Hello,

We fit radios, cameras and control software into unmanned vehicles, which we sell to army engineer and base-protection units. We need an unarmed four-wheeled ground robot as our platform, about 100 a year. It carries supplies across rough ground and keeps watch when it gets there.

It has to carry 100 kg, including our 400 x 500 mm transport case. We want 8 km/h on the flat, short climbs up a 20° bank fully loaded, and 3 hours' running at an average draw of 900 W. Our field chargers are for 48 V. All four wheels should stay on the ground when one of them stands on a 250 mm log, even while it is turning. Ground clearance should be at least 140 mm, and it must turn inside a 5 m circle. Empty mass should be no more than 250 kg.

It travels in a van with a door 1.2 m wide and 1.5 m high and a floor 3.2 m long. At work, the radio antenna must be at least 1.6 m above the ground. The observation camera must be at least 1.1 m up, sweep 300°, and look from 20° down to 45° up.

Our customers already stock spare wheels: 19 x 7-8 tyres on split 8 x 5.5 rims, with four M10 bolts on a 137 mm circle round an 82 mm pilot. Please use those.

It lives outdoors in mud, rain and sun, so the bodies that hold batteries and electronics must meet IP65. Anyone standing at either end must be able to stop it, whatever the software is doing. A dead one must be easy to push or tow away.

We are aiming for a factory cost below €30,000, without our radio and cameras. How and where you make it is up to you.

Regards

**Design reasoning**

**What the ground asks of the machine**

The pieces add up to 241 kg empty, so I design for 341 kg loaded.

- Bank: 3,345 N × (sin 20° + 0.05 cos 20°) × 0.241 m / 4 = 78 N m per wheel, with 5 % rolling resistance.
- Sliding sideways with half the weight on one wheel: 1,673 N × 0.7 × 0.241 m = 282 N m of bending at the hub.
- One axle pulling at peak against the other, held one: 2 × 130 N m / 0.241 m = 1,080 N at ground level.

**1. Bend the robot in the middle**

A rigid body with skid steering is the cheapest layout. On the same wheelbase, each loaded wheel must push with 0.8 × 836 N × 0.76 × 0.241 m = 122 N m in every turn on the spot, more than the bank asks. It also needs suspension for the log. Steered front wheels need driven knuckles and room to swing.

I choose two short hulls, each on one rigid axle, joined by a yaw and a roll pivot. The wheels roll through a turn. The axles lie 440 and 590 mm from the yaw axis, and yaw is ±35°. The rear axle's radius is (590 + 440 cos 35°) / sin 35° = 1,657 mm, so the outer tyre sweeps a 4.4 m circle.

**2. Let the ground turn the roll pivot**

At full lock a bay wheel stands 590 sin 35° + 440 cos 35° = 699 mm from the roll axis. A 250 mm log there needs asin(250/699) = 21°. I allow ±25°, ended by polyurethane buffers. The pivot has no motor, spring or brake, which serves the cost aim.

**3. Size the joint for the two axles fighting**

The 1,080 N acts 375 mm below the joint and gives 405 N m. The payload sits 102 mm from its axle and adds 981 N × 102/1,030 × 0.59 m = 57 N m, so I take 460 N m.

- Roll: two 32012 taper bearings 120 mm apart carry 3.8 kN each. The S355 spindle has a 35 mm bore for the joint cable.
- Yaw: two 25 mm pins in 6205 bearings 205 mm apart carry 2.2 kN each from this moment.

**4. Steer through a toothed sector**

One wheel pushing at peak against an obstacle turns its hull with 540 N × 0.44 m = 238 N m. A linear actuator on a 100 mm crank, sized for 370 N m, needs 3.7 kN in the middle and 4.5 kN at full lock, with its rod in the mud. An 80:1 gearmotor with an 18-tooth pinion on an 80-tooth sector gives 88 × 80/18 = 391 N m before losses, the same at every angle.

At the gearbox's 150 N m peak the tooth load is 150 / 0.027 / cos 20° = 5.9 kN, inside its 6 kN radial rating. The brake slips at 1.3 × 80 × 80/18 = 462 N m, below that peak, so there is no separate clutch.

**5. One drive module, used four times**

A 48 V, 750 W gearmotor gives 64 N m rated, 130 N m peak and 100 rpm, or 2.5 m/s. The bank runs it above its rating, which suits short climbs. Its brake holds 5 × 30 = 150 N m.

Two 6206 bearings, 80 mm apart, carry the wheel, so the gearbox sees little but torque. The tyre's middle lies 20 mm outside the outer bearing's. Half the weight at that distance can add 33 N m, so the 30 mm shaft in 42CrMo4 bends at up to 315 N m / 2,651 mm³ = 119 MPa at the outer bearing.

The axle housing is sand-cast A356. Turned from solid it would start as a 10 kg billet for a part under 2 kg. Both bearing seats and the gearbox pilot are bored in one set-up. Its 154 mm flange sets the trough under each axle, the lowest point of the hull.

**6. Steel sheet hulls, because the mass limit allows it**

Aluminium sheet 3 mm thick weighs 8 kg/m² against 16 for 2 mm steel, but costs more to buy and weld. With 9 kg in hand, the cost aim decides for laser-cut, folded and welded S235. It needs no press tools at 100 a year. S355 plates take the joint and axles, and their seats are machined after welding.

Latched lids close on 6 mm foam, and steel stops leave it 4 mm. There are no fans: the motor drivers sit on a 4 mm aluminium tray that leads heat into the hull's shelves. Whether that keeps them cool enough in full sun has still to be worked out.

**7. A battery in each hull**

A single pack would send the other hull's drive current through the moving joint. Two 48 V, 50 Ah packs keep power local and put weight over both axles. Charging ends at 4.1 V per cell, about 90 % full. If cold and age take a fifth each, a pack needs 2,700 Wh / (2 × 0.9 × 0.8 × 0.8 × 48 V) = 49 Ah; 30 Ah would last 2.9 h when new and 1.8 h then. Each pack has 13 × 10 cells of 5 Ah, 21.7 mm thick and 71 mm long. Its 200 x 340 x 130 mm case has room for four blocks of 8 × 5, or 160, which leaves space for the management board. I allow 15.8 kg a pack. The two buses are never joined. A ten-core signal cable crosses through the spindle, and an outside lead with slack links the lids.

Three latching buttons in series, one on each hull's free end and one on the bay hull's right, toward the joint, drop the contactors and force-guided relays. With only the last of these on the bay hull, someone standing at its end would have to walk round to the side. The relays remove the drivers' torque and the brakes' supply without software. A handle on each hull opens both of its wheel brakes, and there is a tow eye. The steering would still be locked, so a knob on its cover opens its brake without tools. Before each start the controller turns the steering motor with 1 N m against the shut brake, and does not set off if it gives way, in case the knob was left open.

**8. A folding antenna, a fixed camera**

A fixed antenna post fails the van door, and telescopic tubes jam with grit. A riveted aluminium boom, 1,290 mm from pivot to tip, folds back 72°. A ball-lock pin holds it at both ends, and friction washers hold it between.

The camera stays on a fixed mast. Its pan servo turns ±170° and carries mainly inertia. Its tilt servo goes from −30° to +60°. I allow 0.8 kg at 0.14 m, or 1.1 N m, against 2.5 N m rated.

**How the rest is made**

- Rails and cage: sawn box tube and laser-cut sheet, welded.
- Shafts, pins, hubs, caps and roll housing: turned; seal tracks hardened and ground.
- Sector and pinion: hobbed and hardened.
- Camera box, sun shield and gear case: PA12 from powder, with no moulds.
- Radio housing: turned acetal, which radio passes.
- Bought: wheels, gearmotors, servos, bearings, seals, encoders, batteries, drivers, latches and plugs.

**Order of assembly**

1. Weld, machine the seats, press in the nuts and coat.
2. Build the four axle modules, bolt them in from outside and fit the hubs.
3. Fit roll housing, yoke, rear sleeve, nut and encoder.
4. Bolt the fork and gear case to the bay hull. Bring the hulls together and screw in the yaw pins from outside. Add shims, caps, steering drive and, on its cover, the release knob.
5. Fit choppers, batteries, electronics trays and cables.
6. Fit the built-up lids and latch them.
7. Mount the wheels, zero the encoders, and try the stop circuit and brake releases.

For service the lids lift off, and each axle module comes out sideways.

**Check against the brief**

| Target | Verdict |
|---|---|
| 100 kg, 400 x 500 case | Room met: 498 x 546 between rail tubes; with its 500 side across, the case clears the cut corners by 11 mm; load to be tested |
| 8 km/h | Met: 9.1 at rated speed |
| 20° bank | Not shown: 78 N m is within the 130 N m peak if all wheels share equally, but weight shifts to the lower axle, whose wheels alone would need 157 N m each; axle loads to be worked out, grip to be tested |
| 3 h at 900 W, 48 V | Not shown: 2 × 2,400 Wh × 0.9 × 0.8 × 0.8 / 900 W = 3.07 h is only 2 % over; the fifths for cold and age are guesses to be tested, and if they are larger, each pack needs 13 × 11 cells. Charging must end at 53.3 V; the buyer must say whether the field chargers do |
| 250 mm log | Met: 21° of 25° at full lock |
| 140 mm clearance | Met: 160 under the drain plugs |
| 5 m circle | Met: 4.4 m |
| 250 kg | 241 by the sum of the pieces, which leaves 9 for cables, paint and the boom's strut; to be weighed |
| Van | Met: 1.07 m wide, 1.34 m high at the worst head tilt, 2.84 m long, boom folded |
| Antenna 1.6 m | Met: above 1.83 m |
| Camera | Met: lenses at 1.26 m when level, 340° sweep, −30° to +60° |
| Stocked wheels | Met for tyre, rim size, four M10 on 137 mm and 82 mm pilot; the rim's offset, drawn as 44 mm, must be asked of the buyer |
| IP65 | Hulls to be tested; camera drum, radio housing and roof covers hold electronics too but are not sealed, so their devices must be bought to IP65, and the buyer asked if that will do |
| Stop from either end | Met: a latching button on each free end, and a third beside the joint |
| Push or tow when dead | Brake handles, steering knob and tow eye provided; how easily the wheels then turn their 30:1 gearboxes backward, and the joint its 80:1 one, is to be tested |
| 100 a year, €30,000 | Not costed: quotes are to be gathered and added up before release; served by sheet steel, a passive roll pivot and four equal axle modules |

Points that stay open:

- If the steering peak and the joint's moment line up, the upper yaw bearing sees about 8 kN, just over its static rating of 7.8 kN. It must become a larger one, such as a 6305 with about 11 kN, in a wider cap and fork bore. This needs a test.
- At full right lock a wing of the yoke passes about 3 mm under the gear case, a gap to be measured on the first welded joint.
- The boom's friction washers wear, and its nut must then be set again. Until it is, the unpinned boom can drop on someone, so safe folding is missed: a gas strut, sized from the boom's weight, must carry it without them.
- The camera drum is shuttered and drains below, but is not sealed; the devices inside are.

The model still lacks the boom's gas strut. Before release, its mounts on boom and foot, its stroke and its force have to be worked out, so that it carries the boom through all 72° in frost and in heat.

design.py (build123d, millimetres) builds the pieces and their assembly, and ends with product, the parts list, where each made piece names the folder of its shop programs. Its other words: bodies: what moves as one, the first standing still; joins: how the copies of a body hold; joints: a tree, each at 0 in the pose drawn; after: joints that move first; holds_by: the pair that keeps a setting, or hand, or load; flexible: thin and springy; stops: copies that meet at the end of a range; couples: gears, screws, belts and cables; rolls: how it runs on the floor; cables: drawn only; order: each copy with the way it comes from, and how far; show: about six seconds of the product at work; comes_out: pulls right out; along: threaded on before the wire is fixed; carries: the load of its use; yearly: how many are made in a year; spec: the ratings, loads, sizes and flows of such a product; drives: what moves each axis; tools: tool points with their payload. Part 1 of 5:

FILE: design.py
"""Articulated four-wheel ground robot: a deck hull and a bay hull, each on one driven axle, joined by a roll and a yaw pivot."""

import math
from functools import cache

from build123d import *


# ---------------------------------------------------------------- axes
YAW, YAW_RANGE, ROLL_RANGE = 35, 35, 25
DECK_AXLE, BAY_AXLE = 440, 590  # from the yaw axis
WHEEL_R, ROLL_Z = 241, 375
PAN_X, TILT_Z, PAN_RANGE, TILT_RANGE = 48, 1123, 170, (-30, 60)
BOOM_PIVOT, BOOM_LEAN, BOOM_FOLD = (208, 0, 605), 18.5, 72

# ---------------------------------------------------------------- hulls: inside sizes; origin on the floor under the axle, +x toward the free end
SHEET = 2
TUB_Y, HULL_Y, END_Y, END_CUT = 243, 318, 190, 66
FLOOR_Z, SHELF_Z, RIM_Z, RIM_W = 252, 467, 517, 20
TROUGH_Z, TROUGH_X = 164, (78, 128)  # the trough that holds the gearmotors
DECK_END, DECK_FACE, NOSE = 203, -368, (60, 34)
BAY_END, BAY_TIP, TIP_Y = 176, -428, 75
DECK_PLAN = ((DECK_END, END_Y), (DECK_END - END_CUT, HULL_Y), (-310, HULL_Y), (DECK_FACE, TUB_Y))
BAY_PLAN = ((BAY_END, END_Y), (BAY_END - END_CUT, HULL_Y), (-265, HULL_Y), (-353, TUB_Y), (BAY_TIP, TIP_Y))
GASKET, GASKET_GAP, LID_STOP, LID_PIN, LID_PIN_HOLE = 6, 4, (40, 6), (20, 289), 12
LID_Z = RIM_Z + 2 * SHEET + GASKET_GAP
EAVE_Z, ROOF_SLOPE = 558, 0.6
DECK_ROOF_Z, BAY_ROOF_Z, HOOD_Z, HOOD_X = 681, 582, 663, -320
TAIL_LEAN = 25
BAND_Z = 492  # handles and latches
HANDLE_X, HANDLE_BOLTS, HANDLE_GRIP, HANDLE_OUT, HANDLE_T = -80, 150, 104, 28, 4
LATCH_IN, LATCH_SCREWS, BAIL_Y, BAIL_OUT = 28, 28, 50, 7
TOW_Z, TOW_BOLTS, TOW_RING, TOW_PLATE, TOW_T, TOW_EYE_T = 295, 56, (90, -82), (42, 30), 8, 15
STRINGER_Y, STRINGER_TOP = 70, 462
VENT, RELEASE_AT, CHOPPER_AT = (110, 430), (-270, 410), (-195, 325)  # on the end wall; on the far wall of the tub
FOOT, FOOT_BOLTS, FOOT_T, DOUBLER_T = 110, 80, 6, 8  # feet of mast and boom
BOOM_FOOT_UP, MAST_FOOT_Z = 84, 603
PANEL_WINDOW = ((26, 543), (158, 543), (158, 594), (92, 636), (26, 636))
PANEL_SCREWS = ((20, 538), (163, 538), (163, 592), (20, 640))
PANEL_LINK, PANEL_HEAD, PANEL_ENCODER, PANEL_STEERING, PANEL_CHARGE, PANEL_BLANK = (99, 560), (100, 615), (62, 557), (68, 619), (78, 587), (42, 590)
PANEL_STOP, PANEL_LAMP, PANEL_T = (137, 566), (126, 598), 4
PANEL_PARTS = {  # thread and places: each kind of circuit has a size of its own, and the two 12 V data leads are wired alike
    "Plug": (16, (PANEL_LINK, PANEL_HEAD)), "Encoder plug": (12, (PANEL_ENCODER,)), "Steering plug": (20, (PANEL_STEERING,)), "Capped socket": (22, (PANEL_CHARGE,)),
    "Blanking plug": (16, (PANEL_BLANK,)), "Lamp": (12, (PANEL_LAMP,)), "Stop button": (22, (PANEL_STOP,)),
}
DECK_PLUGS_Y, DECK_PLUGS_Z, PLUG_HOOD = (0, -55), 605, (108, 44, 28)

# ---------------------------------------------------------------- wheel drive: stations outward from the hull's middle
SPIGOT_D, O_RING, O_RING_GROOVE, LEAD = 116, (112, 2.5), (112.2, 3.3), (0.8, 1.4)  # of axle and roll housings; the ring is squeezed 24 %
AXLE_PLATE, AXLE_PLATE_T, AXLE_BOLT_R = TUB_Y + SHEET, 10, 68
AXLE_FLANGE, AXLE_FLANGE_T, AXLE_FLANGE_D = AXLE_PLATE + AXLE_PLATE_T, 12, 154
GEARBOX, GEARBOX_PILOT, GEARBOX_BOLT_R, GEARMOTOR_L = AXLE_FLANGE - 8, 55, 47.5, 235
AXLE_O_RING, AXLE_TUBE_END, AXLE_TUBE_D, AXLE_TUBE_BORE = AXLE_FLANGE - 4, 444, 78, GEARBOX_PILOT  # the bore is the gearbox's pilot too
COUPLING, COUPLING_L, STUB, STUB_D = 253, 68, 289, 25
WHEEL_BEARING = (30, 62, 16)  # 6206-2RS
INNER_BEARING, OUTER_BEARING, WHEEL_SEAL = 332, 412, 434
SLEEVE, SLEEVE_D, SLEEVE_LEAD = OUTER_BEARING + WHEEL_BEARING[2], 42, (1.75, 3.1)  # the lead-in is that of ISO 6194
HUB, HUB_FACE, HUB_D, HUB_PILOT, HUB_RECESS, WHEEL_BOLT_R = 448, 484, 157, 82, (66, 12), 68.5  # four M10 on a 137 circle
HUB_WASHER = (21, 50, 6)  # DIN 6340, hardened: it carries the nut's load out over the hub's bore
SHAFT_END, KEY_W, KEY_H, KEY_SUNK, KEY_DEEP = 516, 8, 7, 4, 3.3  # DIN 6885
KEYS = ((305.5, 28, STUB_D), (465.5, 28, WHEEL_BEARING[0]))  # middle, length, shaft
TYRE_Y, TYRE_W, BEAD_R, RIM_HALF, DISC_T, RIM_BOLT_R, LUGS = 440, 190, 101.5, 70, 3, 87, 16  # 8 x 5.5 rim
WHEEL_TURN, VALVE_Z = -25, 85

# ---------------------------------------------------------------- roll pivot: stations behind the yaw axis
WALL = DECK_AXLE + DECK_FACE - SHEET
DECK_BULKHEAD_T, ROLL_FLANGE_T, ROLL_FLANGE_D, ROLL_BOLT_R = 12, 14, 170, 73
ROLL_SEAT = WALL - DECK_BULKHEAD_T
ROLL_FLANGE, ROLL_O_RING, ROLL_TUBE_END, ROLL_TUBE_D = ROLL_SEAT - ROLL_FLANGE_T, ROLL_SEAT + 5, 224, 114
ROLL_BEARING = (60, 95, 23)  # 32012 X
FRONT_CONE, REAR_CONE, CLIP_T = 64, 184, 3
ROLL_SLEEVE, ROLL_SLEEVE_LEAD, ROLL_SEAL_W, ROLL_SEAL_OFF = (75, 20), (2.25, 4), 10, 6  # a seal's track behind each cone, and the seal's distance from it
TAB_WASHER, TAB_WASHER_T, TAB, SPINDLE_NUT_T = REAR_CONE + ROLL_BEARING[2] + ROLL_SLEEVE[1], 1.5, (8, 2.5), 11  # MB 12, its slot's width and depth, KM 12
SPINDLE_BORE, SPINDLE_COLLAR_D, SPINDLE_THREAD_END, SPINDLE_TAIL_D, SPINDLE_END = 35, 72, 242, 50, 276
ROLL_ENCODER, ENCODER_D, ENCODER_L, ENCODER_COLLAR, ENCODER_SCREW_R, TETHER_T = 245, 90, 20, (62, 10), 52.3, 0.8
YOKE_BACK, YOKE_T, YOKE_W, ARM_Z = 24, 12, 116, 58
WING_ANGLE, BUFFER_R, BUFFER_D, BUFFER_H, LUG_T, YAW_BUFFER = 10, 130, 25, 15, 12, (82, -15)
WING_TIP = (143, 48)  # the upper corner of a wing of the yoke
STOP_ANGLE, STOP_T, STOP_PAD, STOP_BLOCK, STOP_BLOCK_Z = YAW_RANGE + 2, 10, (40, 93), (24, 20), -42  # the pads meet the buffers square at this angle, and the blocks 3 degrees on

# ---------------------------------------------------------------- yaw pivot: heights from the roll axis
FORK_Z, FORK_T, FORK_Y, FORK_NOSE, FORK_SHELF = 93, 10, 72, 48, 152
SHELF_RIM = 8  # the shelf reaches this far round the edge of the fork back, and is welded to it there, to close the gearmotor seat with a wide rim
FORK_BACK = BAY_AXLE + BAY_TIP - SHEET - FORK_T
FORK_WEB_X, FORK_WEB_Y, FORK_WEB_T = 42, 62, 6
FORK_BOLTS = [(y, z) for y in (-40, 40) for z in (-66, -22, 22, 66)]
FORK_DOWELS, GLAND_HOLE, BAY_BULKHEAD_T = ((0, -60), (0, 66)), 44, 10
YAW_BEARING, YAW_BEARING_Z, YAW_SEAL, SHIM_T = (25, 52, 15), 95, (35, 52, 7), 1  # 6205-2RS
PIN_THREAD, PIN_TOP, PIN_SOCKET, PIN_BOSS, HOLDER_L = 32, YAW_BEARING_Z + YAW_BEARING[2] + 1, (14, 12), (36, 20), 20
PIN_SHANK, PIN_COLLAR, YAW_SEAL_Z = 22, YAW_SEAL[0], YAW_BEARING_Z - YAW_SEAL[2] - 1.5
CAP_FACE, CAP_SPIGOT, CAP_FLANGE, CAP_FLANGE_T, CAP_BOLT_R, CAP_TOP = FORK_Z + FORK_T + SHIM_T, 60, 92, 6, 38, 122
MODULE, SECTOR_TEETH, PINION_TEETH, BACKLASH, SECTOR_T, SECTOR_SPAN, PINION_T = 3, 80, 18, 0.1, 15, 42.75, 24
STEER_ANGLE, STEER_PILOT, STEER_BOLT_R, STEER_FLANGE, STEER_MOTOR_L = -40, 70, 42.5, 76, 205
SPLINE = (6, 18, 22, 5)  # ISO 14: count, bore, outside, width
CASE_ANGLES, CASE_IN, CASE_WALL, CASE_SCREWS, WIPER_T = (-72, 46), 104, 3, ((133, -8), (133, 16)), 6  # the gear case
STEER_R = MODULE * (SECTOR_TEETH + PINION_TEETH) / 2
SECTOR_SCREWS, SECTOR_DOWELS = ((34, -22), (34, 22), (56, 0)), ((30, 0), (52, 20))
STEER_COVER, STEER_COVER_R, STEER_COVER_H, COVER_FOOT_T, STEER_COVER_SCREWS = 80, 4, 218, 4, ((-20, -48), (20, -48))
COVER_GLAND, COVER_RELEASE = (10, 10), (-18, -18)
KNOB_Z, KNOB_THREAD = STEER_COVER_H + SHEET + 5, 12  # underside of the brake's release knob, and its hold on the release screw

# ---------------------------------------------------------------- batteries and electronics
TRAY_LIP, STRAP_T = 30, 3
BATTERY, BATTERY_TRAY_Z, PAD, STRAP_SCREW_Y = (200, 340, 130), 307, (40, 300, 4), 188
PAD_X, TRAY_WINDOW = 75, (104, 110, 76)  # length, width and middle of the windows over the motors' plugs
TRAY, TRAY_X, MOUNTS = (160, 590, 4), -190, (120, 546)
UNITS = {  # length, width, height, places on the tray, screws
    "Wheel driver": (120, 76, 32, ((0, -205), (0, 205)), ((-50, -28), (-50, 28), (50, -28), (50, 28))),
    "Fuse holder": (70, 30, 28, ((40, -130),), ((-26, 0), (26, 0))),
    "Contactor": (66, 44, 46, ((40, -62),), ((-26, 0), (26, 0))),
    "Busbar": (66, 60, 24, ((40, 20),), ((-22, 0), (22, 0))),
    "Converter": (66, 60, 26, ((40, 115),), ((-22, 0), (22, 0))),
    "Stop relay": (66, 44, 30, ((-40, 24),), ((-22, 0), (22, 0))),
    "Steering driver": (66, 84, 32, ((-40, 100),), ((0, -30), (0, 30))),
    "Terminal block": (70, 96, 20, ((-40, -70),), ((0, -36), (0, 36))),
    "Brake chopper": (150, 60, 26, (), ((-60, 0), (60, 0))),
    "Network switch": (42, 120, 26, (), ((0, -48), (0, 48))),
}
BOARD, BOARD_AT, BOARD_SCREWS, STANDOFF_L = (70, 120, 1.6), (-40, -70), (60, 110), 10
BOARD_PLUGS = {"joint": (-26, 32), "encoder": (-26, 8), "stop": (-26, -8), "lamp": (-26, -22), "right CAN": (-26, -38), "supply": (26, 38), "left CAN": (26, 20), "coil": (26, 2), "link": (26, -20), "end stop": (26, -38)}

# ---------------------------------------------------------------- deck and rail
DECK_X, DECK_Z, TREAD_T = -102, DECK_ROOF_Z + SHEET, 3
RAIL_PLAN = ((269, 199), (210, 293), (-210, 293), (-269, 199))
RAIL_Z, HUMP_Z, HUMP_Y, RAIL_TUBE, TUBE_WALL, TUBE_R = 825, 895, 105, 20, 1.5, 2
WINDOW_Z, WINDOW_L, STRIP_HOLE_Z, STRIP_SCREW_Z, STRIP_PITCH, STRIP_COUNT = (728, 797), 340, 713, 696, 50, 7
BEARER_T, BEARER_L, BEARER_WEB_Y, BEARER_BOLT_Y, BEARER_BOLTS = 3, 380, 228, 256, 320
RAIL_CORNER_HOLE = (196, 796)
TREAD_SCREWS = [(x, y) for x in (-165, -55, 55, 165) for y in (-276, 276)]
RIB, RIB_ANGLE, RIB_PITCH = (26, 3, 1.5), -28, (36, 32)

# ---------------------------------------------------------------- cage
CAGE_X, CAGE_Z, CAGE_HALF, CAGE_FAR, CAGE_NEAR, BAR_W = -47, 660, 152, 265, -338, 40
CAGE_HOLES, CROSSBAR_Y, STAY_X, STRIP_Y, BRACE = (-125, -225), -110, 32, -315, (130, 100)
CAGE_POST_L, CAGE_TAB, CAGE_PLATE, CAGE_FLANGE_SCREWS = 55, (72, 60, 16), (-245, -100, 60), ((-176, -48), (-216, -48))
APRON_SCREWS = [(x, y) for x in (-142, 142) for y in (-215, 0, 215)]
COVER, COVERS_Y, COVER_SCREWS = (190, 160, 46), (-150, 70), (150, 184)
BOX, BOX_SCREWS, BAY_GLAND_X = (150, 110, 42), (120, 80), -118
ROD_D, ROD_OUT, ROD_BEND = 8, 75, 16

# ---------------------------------------------------------------- mast and head
MAST_AT, MAST_LEAN, MAST_W, MAST_D, MAST_Z = (130, 0, 665), 12, 56, 54, (-105, 347)
MAST_PLATE_T, NECK_FLANGE_D, NECK_D, NECK_SCREWS = 4, 90, 34, (28, 70)
MAST_BOLTS = ((-12, 338), (15, 338))  # across and along the mast
CONDUIT_D, CONDUIT = 40, (140, 330)
DRUM_R, DRUM_HALF, DRUM_WALL, DRUM_SCREW_R, DRUM_RING_T, CAP_T = 88, 64, 3, 66, 6, 3
NECK_SLOT, LEAD_HOLE = (-90 - TILT_RANGE[1] - 16, -90 - TILT_RANGE[0] + 16), (-20, 14)
SHUTTER_HALF, SHUTTER_T, SHUTTER_GAP, SHUTTER_LAP = 28, 1.5, 0.8, 4
CAP_PLUGS = ((-18, 58), (14, 60), (2, 30))
SERVO_D, SERVO_L, HORN_T, HORN_SCREW_R, SERVO_SCREW_R, PAN_TOP, BRACKET_T = 52, 30, 3, 11, 19, -31, 4
SADDLE_T, SADDLE_SCREWS, PLINTH_Z = 3, (66, (25, 35)), 118
CAMERA_BOX, CAMERA_BOX_Y, CAMERA_BOX_Z, BOX_WALL = (-62, 55, 78), 36, (103, 163), 3
LENSES, LENS_Z = ((-26, 24), (20, 20)), 137
BOX_SIDE_SCREWS, SIDE_PLATE_SCREWS = ((-44, 110), (40, 110)), ((-18, 145), (18, 145))

# ---------------------------------------------------------------- boom: stations from its pivot, +x rearward
LOWER_BOOM, UPPER_BOOM, BOOM_W, BOOM_D = (0, 655), (585, 1290), 44, 52
SPLICE_RIVETS = [(x, s) for x in (-9, 10) for s in (602, 638)]
RIVET_HOLE, PIVOT_HOLE, LOCK_PIN_HOLE = 5.3, 10.2, 8.2
LOCK_PIN_S, STOWED_LOCK = 70, (-14, 33)  # the lock pin's holes in the boom
LOCK_PIN_GRIP = 60  # the stock grip length that spans both coated cheeks
CHEEK_T, CHEEK_GAP, BUSH_D, STOP_PIN_D, STOP_PIN_HOLE = 6, 46, 16, 10, 9.97
HEEL, STOP_BAR, FRICTION_D, DISC_SPRING = (-15, 86), (38, 58, 8), 40, (28, 1.5, 0.2)  # from, to; from, to, thickness; the spring's size, thickness and rise as fitted
DISC_SPRING_COUNT = 4  # nested: they draw the welded cheeks in, and press the friction washers
BOOM_DRAIN_D = 12
LOWER_BACK, UPPER_BACK_STRIP = (HEEL[1], UPPER_BOOM[0] - 2), (LOWER_BOOM[1] + 2, 1212)  # the strips that close the channels
REAR_CAMERA_S, TIP_BOLTS, TIP_SCREW, BOOM_LEAD = 258, (1228, 1254), (14, 1279), (2, 104)
PUCK_AT, PUCK_R, PUCK_H, PUCK_WALL, PUCK_TOP, TIP_PLATE_T = (492, 0, 1832), 86, 70, 7, 3, 4
PUCK_PORT, ANTENNA_H, DOME_SCREW_R, ANTENNA_SCREW_R = (36, 18), 44, 40, 68

# ---------------------------------------------------------------- standard parts
PITCH = {3: 0.5, 4: 0.7, 5: 0.8, 6: 1, 8: 1.25, 10: 1.5}
CLEAR = {3: 3.4, 4: 4.5, 5: 5.5, 6: 6.6, 8: 9, 10: 11}
FLATS = {5: 8, 6: 10, 8: 13, 10: 16, 20: 30}
CLINCH = {4: (5.4, 7.9, 2), 6: (8.7, 11, 4)}  # hole, body, height
BLIND = {4: (5.2, 7.1, 11.2), 6: (7.8, 7.8, 14.3)}  # clinch nuts with a closed end: barrel, thread depth, length
DOWEL_D, DOWEL_TIGHT, DOWEL_FREE, SEAT_TIGHT, SHAFT_TIGHT = 8, 7.97, 8.1, 0.03, 0.01
TAPPING_D, TAPPING_PILOT, TAPPING_CLEAR = 3.5, 2.8, 4


# ================================================================ helpers
def sin(degrees):
    return math.sin(math.radians(degrees))


def cos(degrees):
    return math.cos(math.radians(degrees))


def tan(degrees):
    return math.tan(math.radians(degrees))


def polar(r, degrees):
    return r * cos(degrees), r * sin(degrees)


def ring(r, count, start=0, z=0):
    return [Pos(*polar(r, start + 360 * k / count), z) for k in range(count)]


def corners(length, width, z=0):
    return [Pos(x * length / 2, y * width / 2, z) for x in (-1, 1) for y in (-1, 1)]


def facing(origin, normal, x_dir=None):
    """A place whose z is the normal; y points up unless x_dir is given."""
    return Location(Plane(origin, x_dir=x_dir or Vector(0, 0, 1).cross(Vector(normal)), z_dir=normal))


def behind(place, thickness):
    """The same spot seen from the other side of the wall."""
    return place * Pos(0, 0, -thickness) * Rot(180, 0, 0)


def mirrored(half):
    """An outline from its +y half."""
    return [*half, *((x, -y) for x, y in reversed(half))]


def mirrored_x(half):
    """An outline from its +x half."""
    return [*half, *((-x, y) for x, y in reversed(half))]


def outline(points, plane=Plane.XY, radius=0):
    with BuildSketch(plane) as sketch:
        area = sum(a[0] * b[1] - a[1] * b[0] for a, b in zip(points, [*points[1:], points[0]]))
        Polygon(*(points if area > 0 else points[::-1]), align=None)
        if radius:
            fillet(sketch.vertices(), radius)
    return sketch.sketch


def half_section(*points):
    """The half section of a turned piece from (radius, z) corners; a third number chamfers that corner."""
    path = []
    for before, (r, z, *size), after in zip([points[-1], *points], points, [*points[1:], points[0]]):
        here = Vector(r, z)
        path += [tuple(here + (Vector(other[:2]) - here).normalized() * size[0])[:2] for other in (before, after)] if size else [(r, z)]
    return outline(path, Plane.XZ)


def holes(places, d, depth=SHEET + 1):
    with Locations(*places):
        Hole(d / 2, depth)


def post(d, z0, z1, at=(0, 0), mode=Mode.ADD):
    with Locations((*at, (z0 + z1) / 2)):
        Cylinder(d / 2, abs(z1 - z0), mode=mode)


def block(xs, ys, zs, mode=Mode.ADD):
    with Locations(tuple(sum(span) / 2 for span in (xs, ys, zs))):
        Box(*(abs(b - a) for a, b in (xs, ys, zs)), mode=mode)


def fold(facets, thickness=SHEET, radius=None):
    """One sheet on the outer side of a chain of flat facets; each edge that two share is a bend of that inside radius."""
    radius, flats, hinges = radius or thickness, list(facets), []
    for k, (a, b) in enumerate(zip(facets, facets[1:])):
        na, nb = a.normal_at(), b.normal_at()
        axis, angle = na.cross(nb).normalized(), na.get_angle(nb)
        root = next(Vector(v) for v in a.vertices() if b.distance_to(Vector(v)) < 1e-5)
        ways = [way if way.dot(f.center() - root) > 0 else -way for f, way in ((a, axis.cross(na)), (b, axis.cross(nb)))]
        reach = radius if ways[1].dot(na) < 0 else -radius - thickness
        planes = [Plane(root + way * abs(reach) * tan(angle / 2), z_dir=way) for way in ways]
        for i, plane in zip((k, k + 1), planes):
            flats[i] = flats[i].split(plane, Keep.TOP)
        hinges.append((k, root, axis, angle, na, reach, planes))
    solids = [Solid.extrude(flat, facet.normal_at() * thickness) for flat, facet in zip(flats, facets)]
    for k, root, axis, angle, normal, reach, planes in hinges:
        spans = [[(Vector(v) - root).dot(axis) for v in flats[i].vertices() if abs(plane.to_local_coords(Vector(v)).Z) < 1e-5] for i, plane in zip((k, k + 1), planes)]
        p, q = (planes[0].origin + axis * s for s in (max(map(min, spans)), min(map(max, spans))))
        section = Face(Wire.make_polygon([p, q, q + normal * thickness, p + normal * thickness]))
        solids.append(Solid.revolve(section, angle, Axis(p - normal * reach, axis)))
    return solids[0].fuse(*solids[1:]) if hinges else solids[0]


def strip(profile, width, thickness=SHEET, radius=None):
    """A strip folded along an (x, z) profile, with its metal on the left of the way."""
    facets = [Face(Wire.make_polygon([(x0, -width / 2, z0), (x1, -width / 2, z1), (x1, width / 2, z1), (x0, width / 2, z0)])) for (x0, z0), (x1, z1) in zip(profile, profile[1:])]
    return fold(facets, thickness, radius)


def facets(skin, chosen, order=Axis.Y):
    """The faces of a skin for which chosen(normal, middle) holds."""
    return ShapeList(f for f in skin.faces() if chosen(f.normal_at(), f.center())).sort_by(order)


def truss(plane, start, count, pitch, low, high):
    """A row of triangular windows along the plane's y, between x = low and high."""
    half = pitch - 9
    rows = [((low, high) if k % 2 else (high, low), start + half + k * pitch) for k in range(count)]
    return [outline([(base, s - half), (base, s + half), (tip, s)], plane, 2) for (base, tip), s in rows]


def toothed(teeth):
    """The outline of a spur gear, 20 degree involute, with a tooth on +x."""
    pitch_r = MODULE * teeth / 2
    base_r, root_r, tip_r = pitch_r * cos(20), pitch_r - 1.25 * MODULE, pitch_r + MODULE
    involute = lambda r: math.degrees(math.sqrt(r * r / base_r**2 - 1) - math.acos(base_r / r))
    half = lambda r: 90 / teeth - math.degrees(BACKLASH / 2 / pitch_r) + involute(pitch_r) - involute(max(r, base_r))
    low = max(base_r, root_r)
    radii = [low + (tip_r - low) * (k / 4) ** 1.5 for k in range(5)]
    with BuildSketch() as sketch:
        with BuildLine():
            for k in range(teeth):
                middle = 360 * k / teeth
                for side in (-1, 1):
                    Spline(*(polar(r, middle + side * half(r)) for r in radii))
                    if root_r < low:
                        Line(polar(root_r, middle + side * half(low)), polar(low, middle + side * half(low)))
                CenterArc((0, 0), tip_r, middle - half(tip_r), 2 * half(tip_r))
                CenterArc((0, 0), root_r, middle + half(low), 360 / teeth - 2 * half(low))
        make_face()
    return sketch.sketch


def roof_y(z):
    """Half the width of a lid where its slope has risen to z."""
    return HULL_Y - (z - EAVE_Z) / ROOF_SLOPE


def on_wall(p, q, along, z, side=1):
    """A place on the outside of the wall from plan corner p toward q, on the +y or -y side."""
    p, q = Vector(p[0], side * p[1], z), Vector(q[0], side * q[1], z)
    way = (q - p).normalized()
    normal = Vector(way.Y, -way.X)
    normal *= math.copysign(1, normal.dot(p))
    return facing(p + way * along + normal * SHEET, normal)


# ================================================================ frames, and places that several pieces share
DECK = Pos(-DECK_AXLE, 0, 0) * Rot(0, 0, 180)
FRONT = Rot(0, 0, YAW)
BAY = FRONT * Pos(BAY_AXLE, 0, 0)
ROLL = facing((0, 0, ROLL_Z), (-1, 0, 0))  # z runs back from the yaw axis
YOKE = Pos(0, 0, ROLL_Z)
FORK = FRONT * YOKE
HEAD = FRONT * Pos(PAN_X, 0, TILT_Z)
BOOM = Pos(*BOOM_PIVOT) * Rot(0, BOOM_LEAN, 0)  # on the deck hull
LEAN = Rot(0, -MAST_LEAN, 0)  # the mast's axis
STEER_AT = polar(STEER_R, STEER_ANGLE)
SIDES = (1, -1)

AXLES = [facing((0, 0, WHEEL_R), (0, side, 0)) for side in SIDES]
HANDLES = [facing((HANDLE_X, side * (HULL_Y + SHEET), BAND_Z), (0, side, 0)) for side in SIDES]
HANDLE_HOLES = [Pos(side * HANDLE_BOLTS / 2, 0) for side in SIDES]
LATCH_HOLES = [Pos(side * LATCH_SCREWS / 2, 0) for side in SIDES]
TOW_HOLES = [Pos(side * TOW_BOLTS / 2, 0) for side in SIDES]
FOOT_HOLES = corners(FOOT_BOLTS, FOOT_BOLTS)
TRAY_MOUNTS = [Pos(TRAY_X, 0, SHELF_Z) * at for at in corners(*MOUNTS)]
TOW = facing((DECK_END + SHEET, 0, TOW_Z), (1, 0, 0))
DECK_JOINT = facing((DECK_FACE - SHEET, 0, ROLL_Z), (-1, 0, 0))
BAY_JOINT = facing((BAY_TIP - SHEET, 0, ROLL_Z), (-1, 0, 0))
TAIL = facing((DECK_END, 0, LID_Z), (cos(TAIL_LEAN), 0, sin(TAIL_LEAN))) * Pos(0, BOOM_FOOT_UP, SHEET)
TAIL_STOP, TAIL_GLAND = TAIL * Pos(-135, -10), TAIL * Pos(-80, -40)
DECK_PLUGS = [facing((DECK_FACE - SHEET, y, DECK_PLUGS_Z), (-1, 0, 0)) for y in DECK_PLUGS_Y]
TAIL_SCREW = on_wall(DECK_PLAN[1], DECK_PLAN[0], 60, 574)
MAST_FOOT = facing((BAY_TIP - SHEET, 0, MAST_FOOT_Z), (-1, 0, 0))
PANEL = on_wall(BAY_PLAN[4], BAY_PLAN[3], 0, 0, -1)
KEY_SWITCH, SERVICE_SOCKET = (on_wall(BAY_PLAN[4], BAY_PLAN[3], along, 575) for along in (95, 45))
DRIVING_CAMERA = facing((BAY_END + SHEET, 0, 553), (1, 0, 0))
END_STOP = facing((BAY_END + SHEET, -100, 553), (1, 0, 0))
BAY_TOP = Pos(CAGE_X, 0, BAY_ROOF_Z + SHEET)
COVER_PLACES = [BAY_TOP * Pos(0, y) for y in COVERS_Y]
SWITCH = Pos(66, -100, BAY_ROOF_Z) * Rot(180, 0, 0)  # under the bay's roof
SWITCH_HOLES = [SWITCH * Pos(*at, -SHEET) * Rot(180, 0, 0) for at in UNITS["Network switch"][4]]
BAY_GLANDS = [at * Pos(BAY_GLAND_X, 0) for at in COVER_PLACES]
CAGE_FLANGE_HOLES = [facing((-36, y, z), (-1, 0, 0)) for y, z in CAGE_FLANGE_SCREWS]
SLOPE = math.degrees(math.atan(ROOF_SLOPE))
BEARER_FOOT = facing((DECK_X, BEARER_BOLT_Y, EAVE_Z + (HULL_Y - BEARER_BOLT_Y) * ROOF_SLOPE + SHEET / cos(SLOPE)), (0, sin(SLOPE), cos(SLOPE)))
OTHER_SIDE = Pos(DECK_X, 0) * Rot(0, 0, 180) * Pos(-DECK_X, 0)
LID_PINS = [Pos(LID_PIN[0], side * LID_PIN[1]) for side in SIDES]
BEARER_HOLES = [BEARER_FOOT * Pos(side * BEARER_BOLTS / 2, 0) for side in SIDES]
STRIP_XS = [STRIP_PITCH * (k - STRIP_COUNT // 2) for k in range(STRIP_COUNT)]
ROLL_BUFFERS = [Rot(0, 0, 90 - side * (90 - WING_ANGLE + ROLL_RANGE)) * facing((BUFFER_R, -side * BUFFER_H, YOKE_BACK + YOKE_T / 2), (0, side, 0), (0, 0, 1)) for side in SIDES]
STOP_PADS = [Rot(0, 0, -side * STOP_ANGLE) * facing((BUFFER_H - YOKE_BACK, side * YAW_BUFFER[0], -FORK_Z), (1, 0, 0)) for side in SIDES]  # on the fork
PAD_BACK = (BUFFER_H - YOKE_BACK + STOP_T + (FORK_WEB_Y + FORK_WEB_T) * sin(STOP_ANGLE)) / cos(STOP_ANGLE)  # where a web meets its pad
ENCODER_SCREWS, ENCODER_SET_SCREW = ring(ENCODER_SCREW_R, 2), facing((0, ENCODER_COLLAR[0] / 2, ENCODER_L + ENCODER_COLLAR[1] / 2), (0, 1, 0), (1, 0, 0))
CASE_OUT = MODULE * (SECTOR_TEETH + 2) / 2 + 3
CASE_HOLES = [Pos(*polar(*at)) for at in CASE_SCREWS]
COVER_HOLES = [Pos(*STEER_AT) * Pos(*at) for at in STEER_COVER_SCREWS]
CASE_NIPPLE = facing((STEER_AT[0], STEER_AT[1] - 42, ARM_Z + 12), (0, -1, 0))  # on the pinion's pocket
CAP_SCREWS = ring(DRUM_SCREW_R, 4, 45)
SADDLE_HOLES = [Rot(side * angle, 0, 0) * Pos(x * SADDLE_SCREWS[0] / 2, 0, DRUM_R + SADDLE_T) for side in SIDES for x in SIDES for angle in SADDLE_SCREWS[1]]
MAST_HOLES = [LEAN * facing((x, side * MAST_W / 2, s), (0, side, 0)) for side in SIDES for x, s in MAST_BOLTS]
BOX_SIDE_HOLES = [facing((x, side * CAMERA_BOX_Y, z), (0, side, 0)) for side in SIDES for x, z in BOX_SIDE_SCREWS]
CAMERA_HOLES = corners(64, 30)
HORN_HOLES, SERVO_HOLES = ring(HORN_SCREW_R, 4, 45), ring(SERVO_SCREW_R, 4, 45)
PAN_SERVO = facing((0, 0, PAN_TOP), (0, 0, -1), (1, 0, 0))
TILT_BACK = DRUM_HALF - DRUM_WALL - HORN_T - SERVO_L
TILT_SERVO = facing((TILT_BACK, 0, 0), (1, 0, 0))
NECK_H = TILT_Z + PAN_TOP - SERVO_L - HORN_T - (MAST_AT[2] + MAST_Z[1] + MAST_PLATE_T)
SET_SCREW = facing((STUB_D / 2 + KEY_H - KEY_SUNK + 6, 0, KEYS[0][0] - COUPLING), (1, 0, 0), (0, 0, 1))  # in the coupling, with its tip on the key
FOLDED = lambda x, s: (s * sin(BOOM_FOLD) + x * cos(BOOM_FOLD), s * cos(BOOM_FOLD) - x * sin(BOOM_FOLD))  # where a point of the folded boom lies
STOP_PIN, LOCK_HOLES = (-(BOOM_D + STOP_PIN_D) / 2, 45), ((0, LOCK_PIN_S), FOLDED(*STOWED_LOCK))
REAR_CAMERA_HOLES = [Pos(0, side * 23) for side in SIDES]
PUCK_SCREWS, DOME_SCREWS, ANTENNA_SCREWS = ring(PUCK_R - PUCK_WALL / 2, 4, 45), ring(DOME_SCREW_R, 3, 60), ring(ANTENNA_SCREW_R, 4)
BOOM_TIP = Pos(*PUCK_AT).inverse() * BOOM  # the boom, seen from the housing


def latches(plan):
    """A latch at the inner end of each side, and one on each outer chamfer."""
    return [on_wall(plan[a], plan[b], LATCH_IN, BAND_Z, side) for a, b in ((2, 1), (1, 0)) for side in SIDES]


def on_far_wall(plan, x, z):
    """A place on the outside of the tub, on the robot's left."""
    side = -1 if plan == DECK_PLAN else 1
    return facing((x, side * (TUB_Y + SHEET), z), (0, side, 0))


def chopper_screws(plan):
    return [on_far_wall(plan, *CHOPPER_AT) * Pos(*at) for at in UNITS["Brake chopper"][4]]


def lid_stops(plan):
    """A block on the rim at each latch and two at the inner wall; x runs along the wall."""
    walls = latches(plan) + [facing((plan[-1][0] - SHEET, side * 50, BAND_Z), (-1, 0, 0)) for side in SIDES]
    return [wall * Pos(0, RIM_Z + SHEET - BAND_Z, -LID_STOP[1] / 2) * Rot(-90, 0, 0) for wall in walls]


# ================================================================ hulls
@cache
def hull_skin(plan):
    """The room inside a hull: a tub with a trough under the axle, and a wider band above the wheels."""
    end, inner = plan[0][0], plan[-1][0]
    nose = [(inner + NOSE[0], FLOOR_Z), (inner, FLOOR_Z + NOSE[1])] if plan == DECK_PLAN else [(inner, FLOOR_Z)]
    trough = mirrored_x([(TROUGH_X[1], FLOOR_Z), (TROUGH_X[0], TROUGH_Z)])
    with BuildPart() as skin:
        extrude(outline([(end, RIM_Z), (end, FLOOR_Z), *trough, *nose, (inner, RIM_Z)], Plane.XZ), TUB_Y, both=True)
        extrude(outline(mirrored(plan), Plane.XY.offset(SHELF_Z)), RIM_Z - SHELF_Z)
        extrude(outline(mirrored(plan)), RIM_Z, mode=Mode.INTERSECT)
    return skin.part


def hull_side(plan, side):
    """Tub wall, shelf and band in one sheet."""
    skin = hull_skin(plan)
    tub, band = facets(skin, lambda n, c: n.Y > 0.99)
    shelf = facets(skin, lambda n, c: n.Z < -0.99 and c.Y > TUB_Y)[0]
    with BuildPart() as part:
        add(fold([tub, shelf, band]))
        holes([AXLES[0] * Pos(0, 0, TUB_Y)], SPIGOT_D + 2)
        holes([HANDLES[0] * at for at in HANDLE_HOLES], CLINCH[6][0])
        holes([latches(plan)[0] * at for at in LATCH_HOLES], CLINCH[4][0])
        holes([at for at in TRAY_MOUNTS if at.position.Y > 0], CLINCH[6][0])
        if side < 0:
            mirror(about=Plane.XZ, mode=Mode.REPLACE)
        if side * (release := on_far_wall(plan, *RELEASE_AT)).position.Y > 0:
            holes([release], 16.3)
            holes(chopper_screws(plan), CLEAR[4])
    return part.part


def make_deck_near_side():
    return hull_side(DECK_PLAN, 1)


def make_deck_far_side():
    return hull_side(DECK_PLAN, -1)


def make_bay_near_side():
    return hull_side(BAY_PLAN, -1)


def make_bay_far_side():
    return hull_side(BAY_PLAN, 1)


def belly(plan):
    with BuildPart() as part:
        add(fold(facets(hull_skin(plan), lambda n, c: n.Z < -0.1 and c.Z < SHELF_Z - 1, Axis.X)))
        holes([Pos(0, 0, TROUGH_Z)], 14)  # drain
    return part.part


def make_deck_belly():
    return belly(DECK_PLAN)


def make_bay_belly():
    return belly(BAY_PLAN)


def end_wall(plan):
    with BuildPart() as part:
        add(fold(facets(hull_skin(plan), lambda n, c: n.X > 0.3 and c.X > 0 and abs(n.Z) < 0.01)))
        holes([latch * at for latch in latches(plan)[2:] for at in LATCH_HOLES], CLINCH[4][0])
        holes([facing((plan[0][0], *VENT), (1, 0, 0))], 12.3)
    return part.part


def make_deck_end_wall():
    with BuildPart() as part:
        add(end_wall(DECK_PLAN))
        holes([TOW * at for at in TOW_HOLES], CLEAR[8])
    return part.part


def make_bay_end_wall():
    return end_wall(BAY_PLAN)


def make_deck_inner_wall():
    with BuildPart() as part:
        add(fold(facets(hull_skin(DECK_PLAN), lambda n, c: n.X < -0.3 and abs(n.Z) < 0.01)))
        holes([DECK_JOINT], SPIGOT_D + 2)
    return part.part


def make_bay_inner_wall():
    """A wedge, so that the hulls pass each other at full lock."""
    with BuildPart() as part:
        add(fold(facets(hull_skin(BAY_PLAN), lambda n, c: n.X < -0.3 and abs(n.Z) < 0.01)))
        holes([BAY_JOINT * Pos(*at) for at in FORK_BOLTS], CLEAR[10])
        holes([BAY_JOINT * Pos(*at) for at in FORK_DOWELS], 9)
        holes([BAY_JOINT], GLAND_HOLE)
    return part.part


def frame(plan, outside, inside, thickness):
    """A flat ring that follows a hull's plan."""
    with BuildPart() as part:
        with BuildSketch():
            whole = Polygon(*mirrored(plan), align=None, mode=Mode.PRIVATE)
            offset(whole, outside, kind=Kind.INTERSECTION, mode=Mode.ADD)
            offset(whole, inside, kind=Kind.INTERSECTION, mode=Mode.SUBTRACT)
        extrude(amount=thickness)
    return part.part


def rim(plan):
    """The same for hull and lid, with an ear for each lid pin."""
    with BuildPart() as part:
        add(frame(plan, SHEET, -RIM_W, SHEET))
        with BuildSketch():
            with Locations(*((LID_PIN[0], side * (LID_PIN[1] + 5)) for side in SIDES)):
                RectangleRounded(30, 34, 10)
        extrude(amount=SHEET)
        holes(LID_PINS, LID_PIN_HOLE)
    return part.part


def make_deck_rim():
    return rim(DECK_PLAN)


def make_bay_rim():
    return rim(BAY_PLAN)


def make_deck_gasket():
    return frame(DECK_PLAN, SHEET - LID_STOP[1] - 0.5, 2 - RIM_W, GASKET)


def make_bay_gasket():
    return frame(BAY_PLAN, SHEET - LID_STOP[1] - 0.5, 2 - RIM_W, GASKET)


def make_lid_stop():
    """It takes the lid's load into the wall, and leaves the gasket squeezed by a third."""
    with BuildPart() as part:
        Box(*LID_STOP, GASKET_GAP, align=(Align.CENTER, Align.CENTER, Align.MIN))
    return part.part


def make_lid_pin():
    """It keeps the lid from sliding; z = 0 is the underside of the hull's rim."""
    shoulder, tip = LID_PIN_HOLE / 2 - 0.1, LID_Z - RIM_Z + 6
    with BuildPart() as part:
        revolve(half_section((0, -2), (8, -2, 0.5), (8, 0), (shoulder, 0), (shoulder, SHEET, 0.3), (shoulder - 0.9, SHEET), (shoulder - 0.9, tip, 2.5), (0, tip)), Axis.Z)
    return part.part


def spigot_seat(thickness, bore):
    """The bore for a housing's spigot; at its finished size it has a lead-in for the O-ring."""
    Hole(bore / 2)
    if bore == SPIGOT_D:
        revolve(half_section((0, thickness - LEAD[1]), (bore / 2, thickness - LEAD[1]), (bore / 2 + LEAD[0], thickness), (0, thickness)), Axis.Z, mode=Mode.SUBTRACT)


def make_axle_plate(bore=SPIGOT_D):
    with BuildPart() as part:
        extrude(outline(mirrored_x([(80, TROUGH_Z - WHEEL_R), (80, AXLE_FLANGE_D / 2)]), radius=30), AXLE_PLATE_T)
        spigot_seat(AXLE_PLATE_T, bore)
        holes(ring(AXLE_BOLT_R, 6), 8, AXLE_PLATE_T)
    return part.part


def make_deck_bulkhead(bore=SPIGOT_D):
    """It reaches down to the belly, which takes the pull of the joint's pitching moment."""
    with BuildPart() as part:
        extrude(outline(mirrored_x([(110, FLOOR_Z + NOSE[1] - ROLL_Z), (155, -70), (155, -10), (60, 85)]), radius=10), DECK_BULKHEAD_T)
        spigot_seat(DECK_BULKHEAD_T, bore)
        holes(ring(ROLL_BOLT_R, 8, 22.5), 10, DECK_BULKHEAD_T)
    return part.part


def make_bay_bulkhead():
    with BuildPart() as part:
        extrude(outline(mirrored_x([(STRINGER_Y - SHEET / 2, y) for y in (-92, 92)]), radius=10), -BAY_BULKHEAD_T)
        holes([Pos(*at) for at in FORK_BOLTS], 10, BAY_BULKHEAD_T)
        holes([Pos(*at) for at in FORK_DOWELS], DOWEL_TIGHT, BAY_BULKHEAD_T)
        Hole(25 / 2)  # M25 x 1.5 gland
    return part.part


def stringer(plan):
    """A web from the inner wall to the battery tray, which takes the joint's pitching moment into the hull."""
    inner, lip = plan[-1][0], -BATTERY[0] / 2 - 1 - SHEET
    nose = [(inner, FLOOR_Z + NOSE[1]), (inner + 0.9 * NOSE[0], FLOOR_Z + 0.1 * NOSE[1]), (inner + 1.1 * NOSE[0], FLOOR_Z)] if plan == DECK_PLAN else [(inner, FLOOR_Z)]
    with BuildPart() as part:
        extrude(outline([(inner, STRINGER_TOP), *nose, (-TROUGH_X[1], FLOOR_Z), (lip, BATTERY_TRAY_Z - 10), (lip, BATTERY_TRAY_Z + TRAY_LIP), (inner + 20, STRINGER_TOP)]), SHEET)
        holes([Pos(-170, 302)], 48)  # for the motors' cables
        holes([Pos(inner + 85, 350)], 90)
    return part.part


def make_deck_stringer():
    return stringer(DECK_PLAN)


def make_bay_stringer():
    return stringer(BAY_PLAN)


def make_handle():
    grip, foot = HANDLE_GRIP / 2, HANDLE_BOLTS / 2 + 11
    with BuildPart() as part:
        add(strip([(-foot, 0), (-grip - 3, 0), (-grip + 7, HANDLE_OUT), (grip - 7, HANDLE_OUT), (grip + 3, 0), (foot, 0)], 22, HANDLE_T))
        holes(HANDLE_HOLES, CLEAR[6], HANDLE_T)
    return part.part


def make_keeper():
    """The hook on a lid that a latch's bail drops into; x stands out from the wall."""
    with BuildPart() as part:
        extrude(outline([(0, -9), (8, -9), (14, -4), (14, 3), (0, 3)]), 3, both=True)
        block((0, BAIL_OUT), (3, 7), (-3, 3))
        post(4.4, -3, 3, (BAIL_OUT, 0.2), Mode.SUBTRACT)
        block((BAIL_OUT - 2.2, BAIL_OUT + 2.2), (0.2, 9), (-3, 3), Mode.SUBTRACT)
    return part.part


def tow_plate(hole):
    with BuildPart() as part:
        extrude(outline(mirrored_x([(TOW_PLATE[0], -TOW_PLATE[1]), TOW_PLATE]), radius=8), TOW_T)
        holes(TOW_HOLES, hole, TOW_T)
    return part.part


def make_tow_plate():
    return tow_plate(CLEAR[8])


def make_tow_backing():
    return tow_plate(8)


def make_tow_stringer():
    """It takes the pull from the backing into floor and battery tray."""
    lip, top = BATTERY[0] / 2 + 1 + SHEET, BATTERY_TRAY_Z + TRAY_LIP
    with BuildPart() as part:
        extrude(outline([(DECK_END, FLOOR_Z), (DECK_END, top), (lip, top), (lip, BATTERY_TRAY_Z - 10), (TROUGH_X[1], FLOOR_Z)]), SHEET)
    return part.part


def make_tow_eye():
    x, y = TOW_RING
    with BuildPart() as part:
        extrude(outline([(0, -22), (x - 28, y + 2), (x - 2, y + 28), (14, 22), (0, 22)]), TOW_EYE_T / 2, both=True)
        post(62, -TOW_EYE_T / 2, TOW_EYE_T / 2, TOW_RING)
        holes([Pos(x, y)], 42, TOW_EYE_T)
    return part.part


# ================================================================ lids
def roof_section(top):
    return outline(mirrored_x([(HULL_Y, LID_Z), (HULL_Y, EAVE_Z), (roof_y(top), top)]), Plane.YZ)


@cache
def deck_lid_skin():
    with BuildPart() as skin:
        extrude(roof_section(DECK_ROOF_Z), 500, both=True)
        extrude(outline(mirrored(DECK_PLAN)), DECK_ROOF_Z, mode=Mode.INTERSECT)
        split(bisect_by=Plane(TAIL * Pos(0, 0, -SHEET)), keep=Keep.BOTTOM)
    return skin.part


@cache
def bay_lid_skin():
    with BuildPart() as skin:
        extrude(roof_section(HOOD_Z), 500, both=True)
        block((HOOD_X, 500), (-HULL_Y, HULL_Y), (BAY_ROOF_Z, HOOD_Z), Mode.SUBTRACT)
        extrude(outline(mirrored(BAY_PLAN)), HOOD_Z, mode=Mode.INTERSECT)
    return skin.part


def make_deck_roof():
    with BuildPart() as part:
        add(fold(facets(deck_lid_skin(), lambda n, c: abs(n.X) < 0.01 and n.Z > -0.5)))
        holes([*BEARER_HOLES, *(OTHER_SIDE * at for at in BEARER_HOLES)], CLINCH[6][0])
    return part.part


def make_deck_gable():
    with BuildPart() as part:
        add(fold(facets(deck_lid_skin(), lambda n, c: n.X < -0.3)))
        holes(DECK_PLUGS[:1], 16.3)
        holes(DECK_PLUGS[1:], 22.3)
    return part.part


def make_plug_hood():
    """A roof with two cheeks over the deck's plugs."""
    width, height, depth = PLUG_HOOD
    with BuildPart() as part:
        add(strip([(-width / 2, -height / 2), (-width / 2, height / 2), (width / 2, height / 2), (width / 2, -height / 2)], depth))
    return part.part


def make_deck_tail():
    with BuildPart() as part:
        add(fold(facets(deck_lid_skin(), lambda n, c: n.X > 0.3)))
        holes([TAIL * at for at in FOOT_HOLES], CLEAR[8])
        holes([TAIL_STOP], 22.3)
        holes([TAIL_GLAND], 16.3)
        holes([TAIL_SCREW], CLINCH[4][0])
    return part.part


def make_lid_stringer():
    """A web under the deck's roof that also backs the boom's foot."""
    tail = lambda z: (DECK_END - (z - LID_Z) * tan(TAIL_LEAN), z)
    with BuildPart() as part:
        extrude(outline([tail(LID_Z + 6), tail(DECK_ROOF_Z), (DECK_FACE, DECK_ROOF_Z), (DECK_FACE, DECK_ROOF_Z - 24), (100, DECK_ROOF_Z - 50), (DECK_END - 18, LID_Z + 6)]), SHEET)
    return part.part


def make_bay_roof():
    with BuildPart() as part:
        add(fold(facets(bay_lid_skin(), lambda n, c: abs(n.X) < 0.01 and n.Z > -0.5 and c.X > HOOD_X)))
        holes([BAY_TOP * Pos(*at) for at in APRON_SCREWS], CLINCH[6][0])
        holes([cover * at for cover in COVER_PLACES for at in corners(*COVER_SCREWS)], CLINCH[4][0])
        holes([cover * at for cover in COVER_PLACES for at in corners(*BOX_SCREWS)] + SWITCH_HOLES, CLEAR[4])
        holes(BAY_GLANDS, 16.3)
    return part.part


def make_hood():
    with BuildPart() as part:
        add(fold(facets(bay_lid_skin(), lambda n, c: n.Z > 0.5 and c.X < HOOD_X)))
    return part.part


def make_hood_front():
    low = BAY_ROOF_Z + SHEET
    with BuildPart() as part:
        extrude(outline(mirrored_x([(roof_y(low + 3), low), (roof_y(low + 3), low + 3), (roof_y(HOOD_Z), HOOD_Z)]), Plane.YZ), SHEET)
    return part.part


def make_bay_gable():
    with BuildPart() as part:
        add(fold(facets(bay_lid_skin(), lambda n, c: n.X < -0.3)))
        extrude(outline(PANEL_WINDOW, Plane(PANEL), 5), SHEET + 1, both=True, mode=Mode.SUBTRACT)
        holes([PANEL * Pos(*at) for at in PANEL_SCREWS], CLEAR[4])
        holes([MAST_FOOT * at for at in FOOT_HOLES], CLEAR[8])
        holes([KEY_SWITCH], 22.3)
        holes([SERVICE_SOCKET], 12.3)
    return part.part

def make_bay_nose():
    with BuildPart() as part:
        add(fold(facets(bay_lid_skin(), lambda n, c: n.X > 0.3 and c.X > 0)))
        holes([DRIVING_CAMERA], 16.3)
        holes([END_STOP], 22.3)
    return part.part


def make_foot_doubler():
    with BuildPart() as part:
        extrude(outline(mirrored_x([(FOOT / 2, -FOOT / 2), (FOOT / 2, FOOT / 2)]), radius=8), -DOUBLER_T)
        holes(FOOT_HOLES, 8, DOUBLER_T)
        Hole(30)
    return part.part


def make_foot_plate():
    with BuildPart() as part:
        extrude(outline(mirrored_x([(FOOT / 2, -FOOT / 2), (FOOT / 2, FOOT / 2)]), radius=8), FOOT_T)
        holes(FOOT_HOLES, CLEAR[8], FOOT_T)
    return part.part


def make_plug_panel():
    with BuildPart() as part:
        extrude(outline([(13, 531), (170, 531), (170, 599), (92, 647), (13, 647)], radius=4), -PANEL_T)
        holes([Pos(*at) for at in PANEL_SCREWS], 4, PANEL_T)
        for d, spots in PANEL_PARTS.values():
            holes([Pos(*at) for at in spots], d + 0.3, PANEL_T)
    return part.part


# ================================================================ wheel drive
def o_ring_groove(z):
    """The corners of the groove in a spigot, upward; z is its middle."""
    (root, width), spigot = O_RING_GROOVE, SPIGOT_D / 2 - 0.03
    return (spigot, z - width / 2), (root / 2, z - width / 2), (root / 2, z + width / 2), (spigot, z + width / 2)


def make_axle_housing():
    """z = 0 is the face that the gearbox lies on."""
    face, top, length, step = (station - GEARBOX for station in (AXLE_FLANGE, AXLE_FLANGE + AXLE_FLANGE_T, AXLE_TUBE_END, INNER_BEARING))
    bore, seat, tube, groove = AXLE_TUBE_BORE / 2, WHEEL_BEARING[1] / 2, AXLE_TUBE_D / 2, o_ring_groove(AXLE_O_RING - GEARBOX)
    with BuildPart() as part:
        revolve(half_section((bore, 0, 0.5), (groove[0][0], 0, 1), *groove, (groove[0][0], face), (AXLE_FLANGE_D / 2, face, 0.5), (AXLE_FLANGE_D / 2, top, 1), (tube, top, 3),
                             (tube, length, 1), (seat, length, 1), (seat, step), (bore, step)), Axis.Z)
        post(65, SLEEVE + 0.15 - GEARBOX, SLEEVE + 2.3 - GEARBOX, mode=Mode.SUBTRACT)  # DIN 472 groove
        holes(ring(AXLE_BOLT_R, 6), CLEAR[8], top)
        holes(ring(GEARBOX_BOLT_R, 4, 45), 6, 16)
    return part.part


SHAFT_SEATS = (  # diameter, from, to: tight in the bearings, free between them and in sleeve and hub
    (WHEEL_BEARING[0] + SHAFT_TIGHT, INNER_BEARING, INNER_BEARING + WHEEL_BEARING[2]), (WHEEL_BEARING[0] - 0.03, INNER_BEARING + WHEEL_BEARING[2], OUTER_BEARING),
    (WHEEL_BEARING[0] + SHAFT_TIGHT, OUTER_BEARING, SLEEVE), (WHEEL_BEARING[0] - 0.03, SLEEVE, HUB_FACE - 1))


def make_wheel_shaft(seats=SHAFT_SEATS):
    stub, collar, step = STUB_D / 2 - 0.01, INNER_BEARING - STUB, HUB_FACE - 1 - STUB
    *ground, last = [(d / 2, station - STUB) for d, *stations in seats for station in stations]
    with BuildPart() as part:
        revolve(half_section((0, 0), (stub, 0, 1), (stub, collar - 10), (18.5, collar - 10, 0.5), (18.5, collar, 0.5), *ground,
                             (*last, 1), (9, step), (9, step + 3), (10, step + 4), (10, SHAFT_END - STUB, 1), (0, SHAFT_END - STUB)), Axis.Z)  # M20 x 1.5
        for middle, length, d in KEYS:
            with BuildSketch(Plane.YZ.offset(d / 2 - KEY_SUNK)):
                with Locations((0, middle - STUB)):
                    SlotOverall(length, KEY_W - 0.02, rotation=90)  # P9
            extrude(amount=KEY_H, mode=Mode.SUBTRACT)
    return part.part


def bush(bore, outside, length):
    with BuildPart() as part:
        revolve(half_section((bore / 2, 0, 0.5), (outside / 2, 0, 0.5), (outside / 2, length, 0.5), (bore / 2, length, 0.5)), Axis.Z)
    return part.part


def keyway(bore, length, width=KEY_W, depth=KEY_DEEP):
    block((0, bore / 2 + depth), (-width / 2, width / 2), (0, length), Mode.SUBTRACT)


def make_coupling():
    with BuildPart() as part:
        add(bush(STUB_D, 43, COUPLING_L))
        keyway(STUB_D, COUPLING_L)
        holes([SET_SCREW], 6, 8)
    return part.part


def make_bearing_spacer():
    return bush(WHEEL_BEARING[0] + 0.3, 37, OUTER_BEARING - INNER_BEARING - WHEEL_BEARING[2])


def make_outer_spacer():
    return bush(AXLE_TUBE_BORE, WHEEL_BEARING[1] - 0.1, OUTER_BEARING - INNER_BEARING - WHEEL_BEARING[2])


def sleeve(bore, track, length, lead, stock):
    """A seal's hardened track, with the lead-in for the lips at its top; stock is left for grinding."""
    inside, outside = bore / 2 - stock, track / 2 + stock
    with BuildPart() as part:
        revolve(half_section((inside, 0, 0.5), (outside, 0, 0.5), (outside, length - lead[1] * (1 + stock / lead[0])), (track / 2 - lead[0], length), (inside, length, 0.5)), Axis.Z)
    return part.part


def make_seal_sleeve(stock=0):
    return sleeve(WHEEL_BEARING[0], SLEEVE_D, HUB - SLEEVE, SLEEVE_LEAD, stock)


def make_hub():
    face, bore, (recess, deep) = HUB_FACE - HUB, WHEEL_BEARING[0] / 2, HUB_RECESS
    with BuildPart() as part:
        revolve(half_section((bore, 0, 0.5), (37, 0, 1), (37, face - 16), (HUB_D / 2, face - 16, 1), (HUB_D / 2, face, 1), (HUB_PILOT / 2 - 0.1, face),
                             (HUB_PILOT / 2 - 0.1, face + deep, 1), (recess / 2, face + deep, 1), (recess / 2, face), (bore, face, 0.5)), Axis.Z)
        keyway(2 * bore, face)
        holes(ring(WHEEL_BOLT_R, 4, z=face), 10, 17)
    return part.part


# ================================================================ roll pivot
def make_roll_housing():
    """z = 0 is its front face."""
    length, seat, tube, groove = ROLL_TUBE_END - ROLL_FLANGE, (ROLL_BEARING[1] - SEAT_TIGHT) / 2, ROLL_TUBE_D / 2, o_ring_groove(ROLL_O_RING - ROLL_FLANGE)
    with BuildPart() as part:
        revolve(half_section((seat, 0, 1), (ROLL_FLANGE_D / 2, 0, 1), (ROLL_FLANGE_D / 2, ROLL_FLANGE_T, 0.5), (groove[0][0], ROLL_FLANGE_T), *groove,
                             (groove[0][0], WALL - ROLL_FLANGE), (tube, WALL + 3 - ROLL_FLANGE), (tube, length, 0.5), (seat, length, 1)), Axis.Z)
        for start in (FRONT_CONE + ROLL_BEARING[2] - 0.15, REAR_CONE - CLIP_T):
            post(98.5, start - ROLL_FLANGE, start - ROLL_FLANGE + CLIP_T + 0.15, mode=Mode.SUBTRACT)  # DIN 472 grooves
        holes(ring(ROLL_BOLT_R, 8, 22.5), CLEAR[10], ROLL_FLANGE_T)
        holes([Pos(0, 0, length) * at for at in ENCODER_SCREWS], 4, 10)
    return part.part


SPINDLE_SEAT = (ROLL_BEARING[0] - 0.02, FRONT_CONE - ROLL_SLEEVE[1], TAB_WASHER - 5)  # diameter, from, to: g6, so that the locknut can slide the cones
TAB_SLOT = (TAB_WASHER + 7, 26)  # middle, length


def make_spindle(seat=SPINDLE_SEAT[0]):
    """z = 0 is its front end, flush with the yoke."""
    bore, thread, collar, tail = SPINDLE_BORE / 2, ROLL_BEARING[0] / 2, SPINDLE_COLLAR_D / 2, SPINDLE_TAIL_D / 2 - 0.015
    shoulder, seat_end, thread_end, end = (station - YOKE_BACK for station in (*SPINDLE_SEAT[1:], SPINDLE_THREAD_END, SPINDLE_END))
    with BuildPart() as part:
        revolve(half_section((bore, 0, 1), (thread - 0.2, 0, 2), (thread - 0.2, YOKE_T), (collar, YOKE_T, 0.5), (collar, shoulder, 0.5), (seat / 2, shoulder), (seat / 2, seat_end),
                             (thread, seat_end + 1), (thread, thread_end, 1.5), (tail, thread_end), (tail, end, 1), (bore, end, 1)), Axis.Z)  # M60 x 2
        with BuildSketch(Plane.YZ.offset(thread - TAB[1])):
            with Locations((0, TAB_SLOT[0] - YOKE_BACK)):
                SlotOverall(TAB_SLOT[1], TAB[0], rotation=90)
        extrude(amount=2 * TAB[1], mode=Mode.SUBTRACT)
    return part.part


def make_roll_sleeve(stock=0):
    return sleeve(ROLL_BEARING[0], *ROLL_SLEEVE, ROLL_SLEEVE_LEAD, stock)
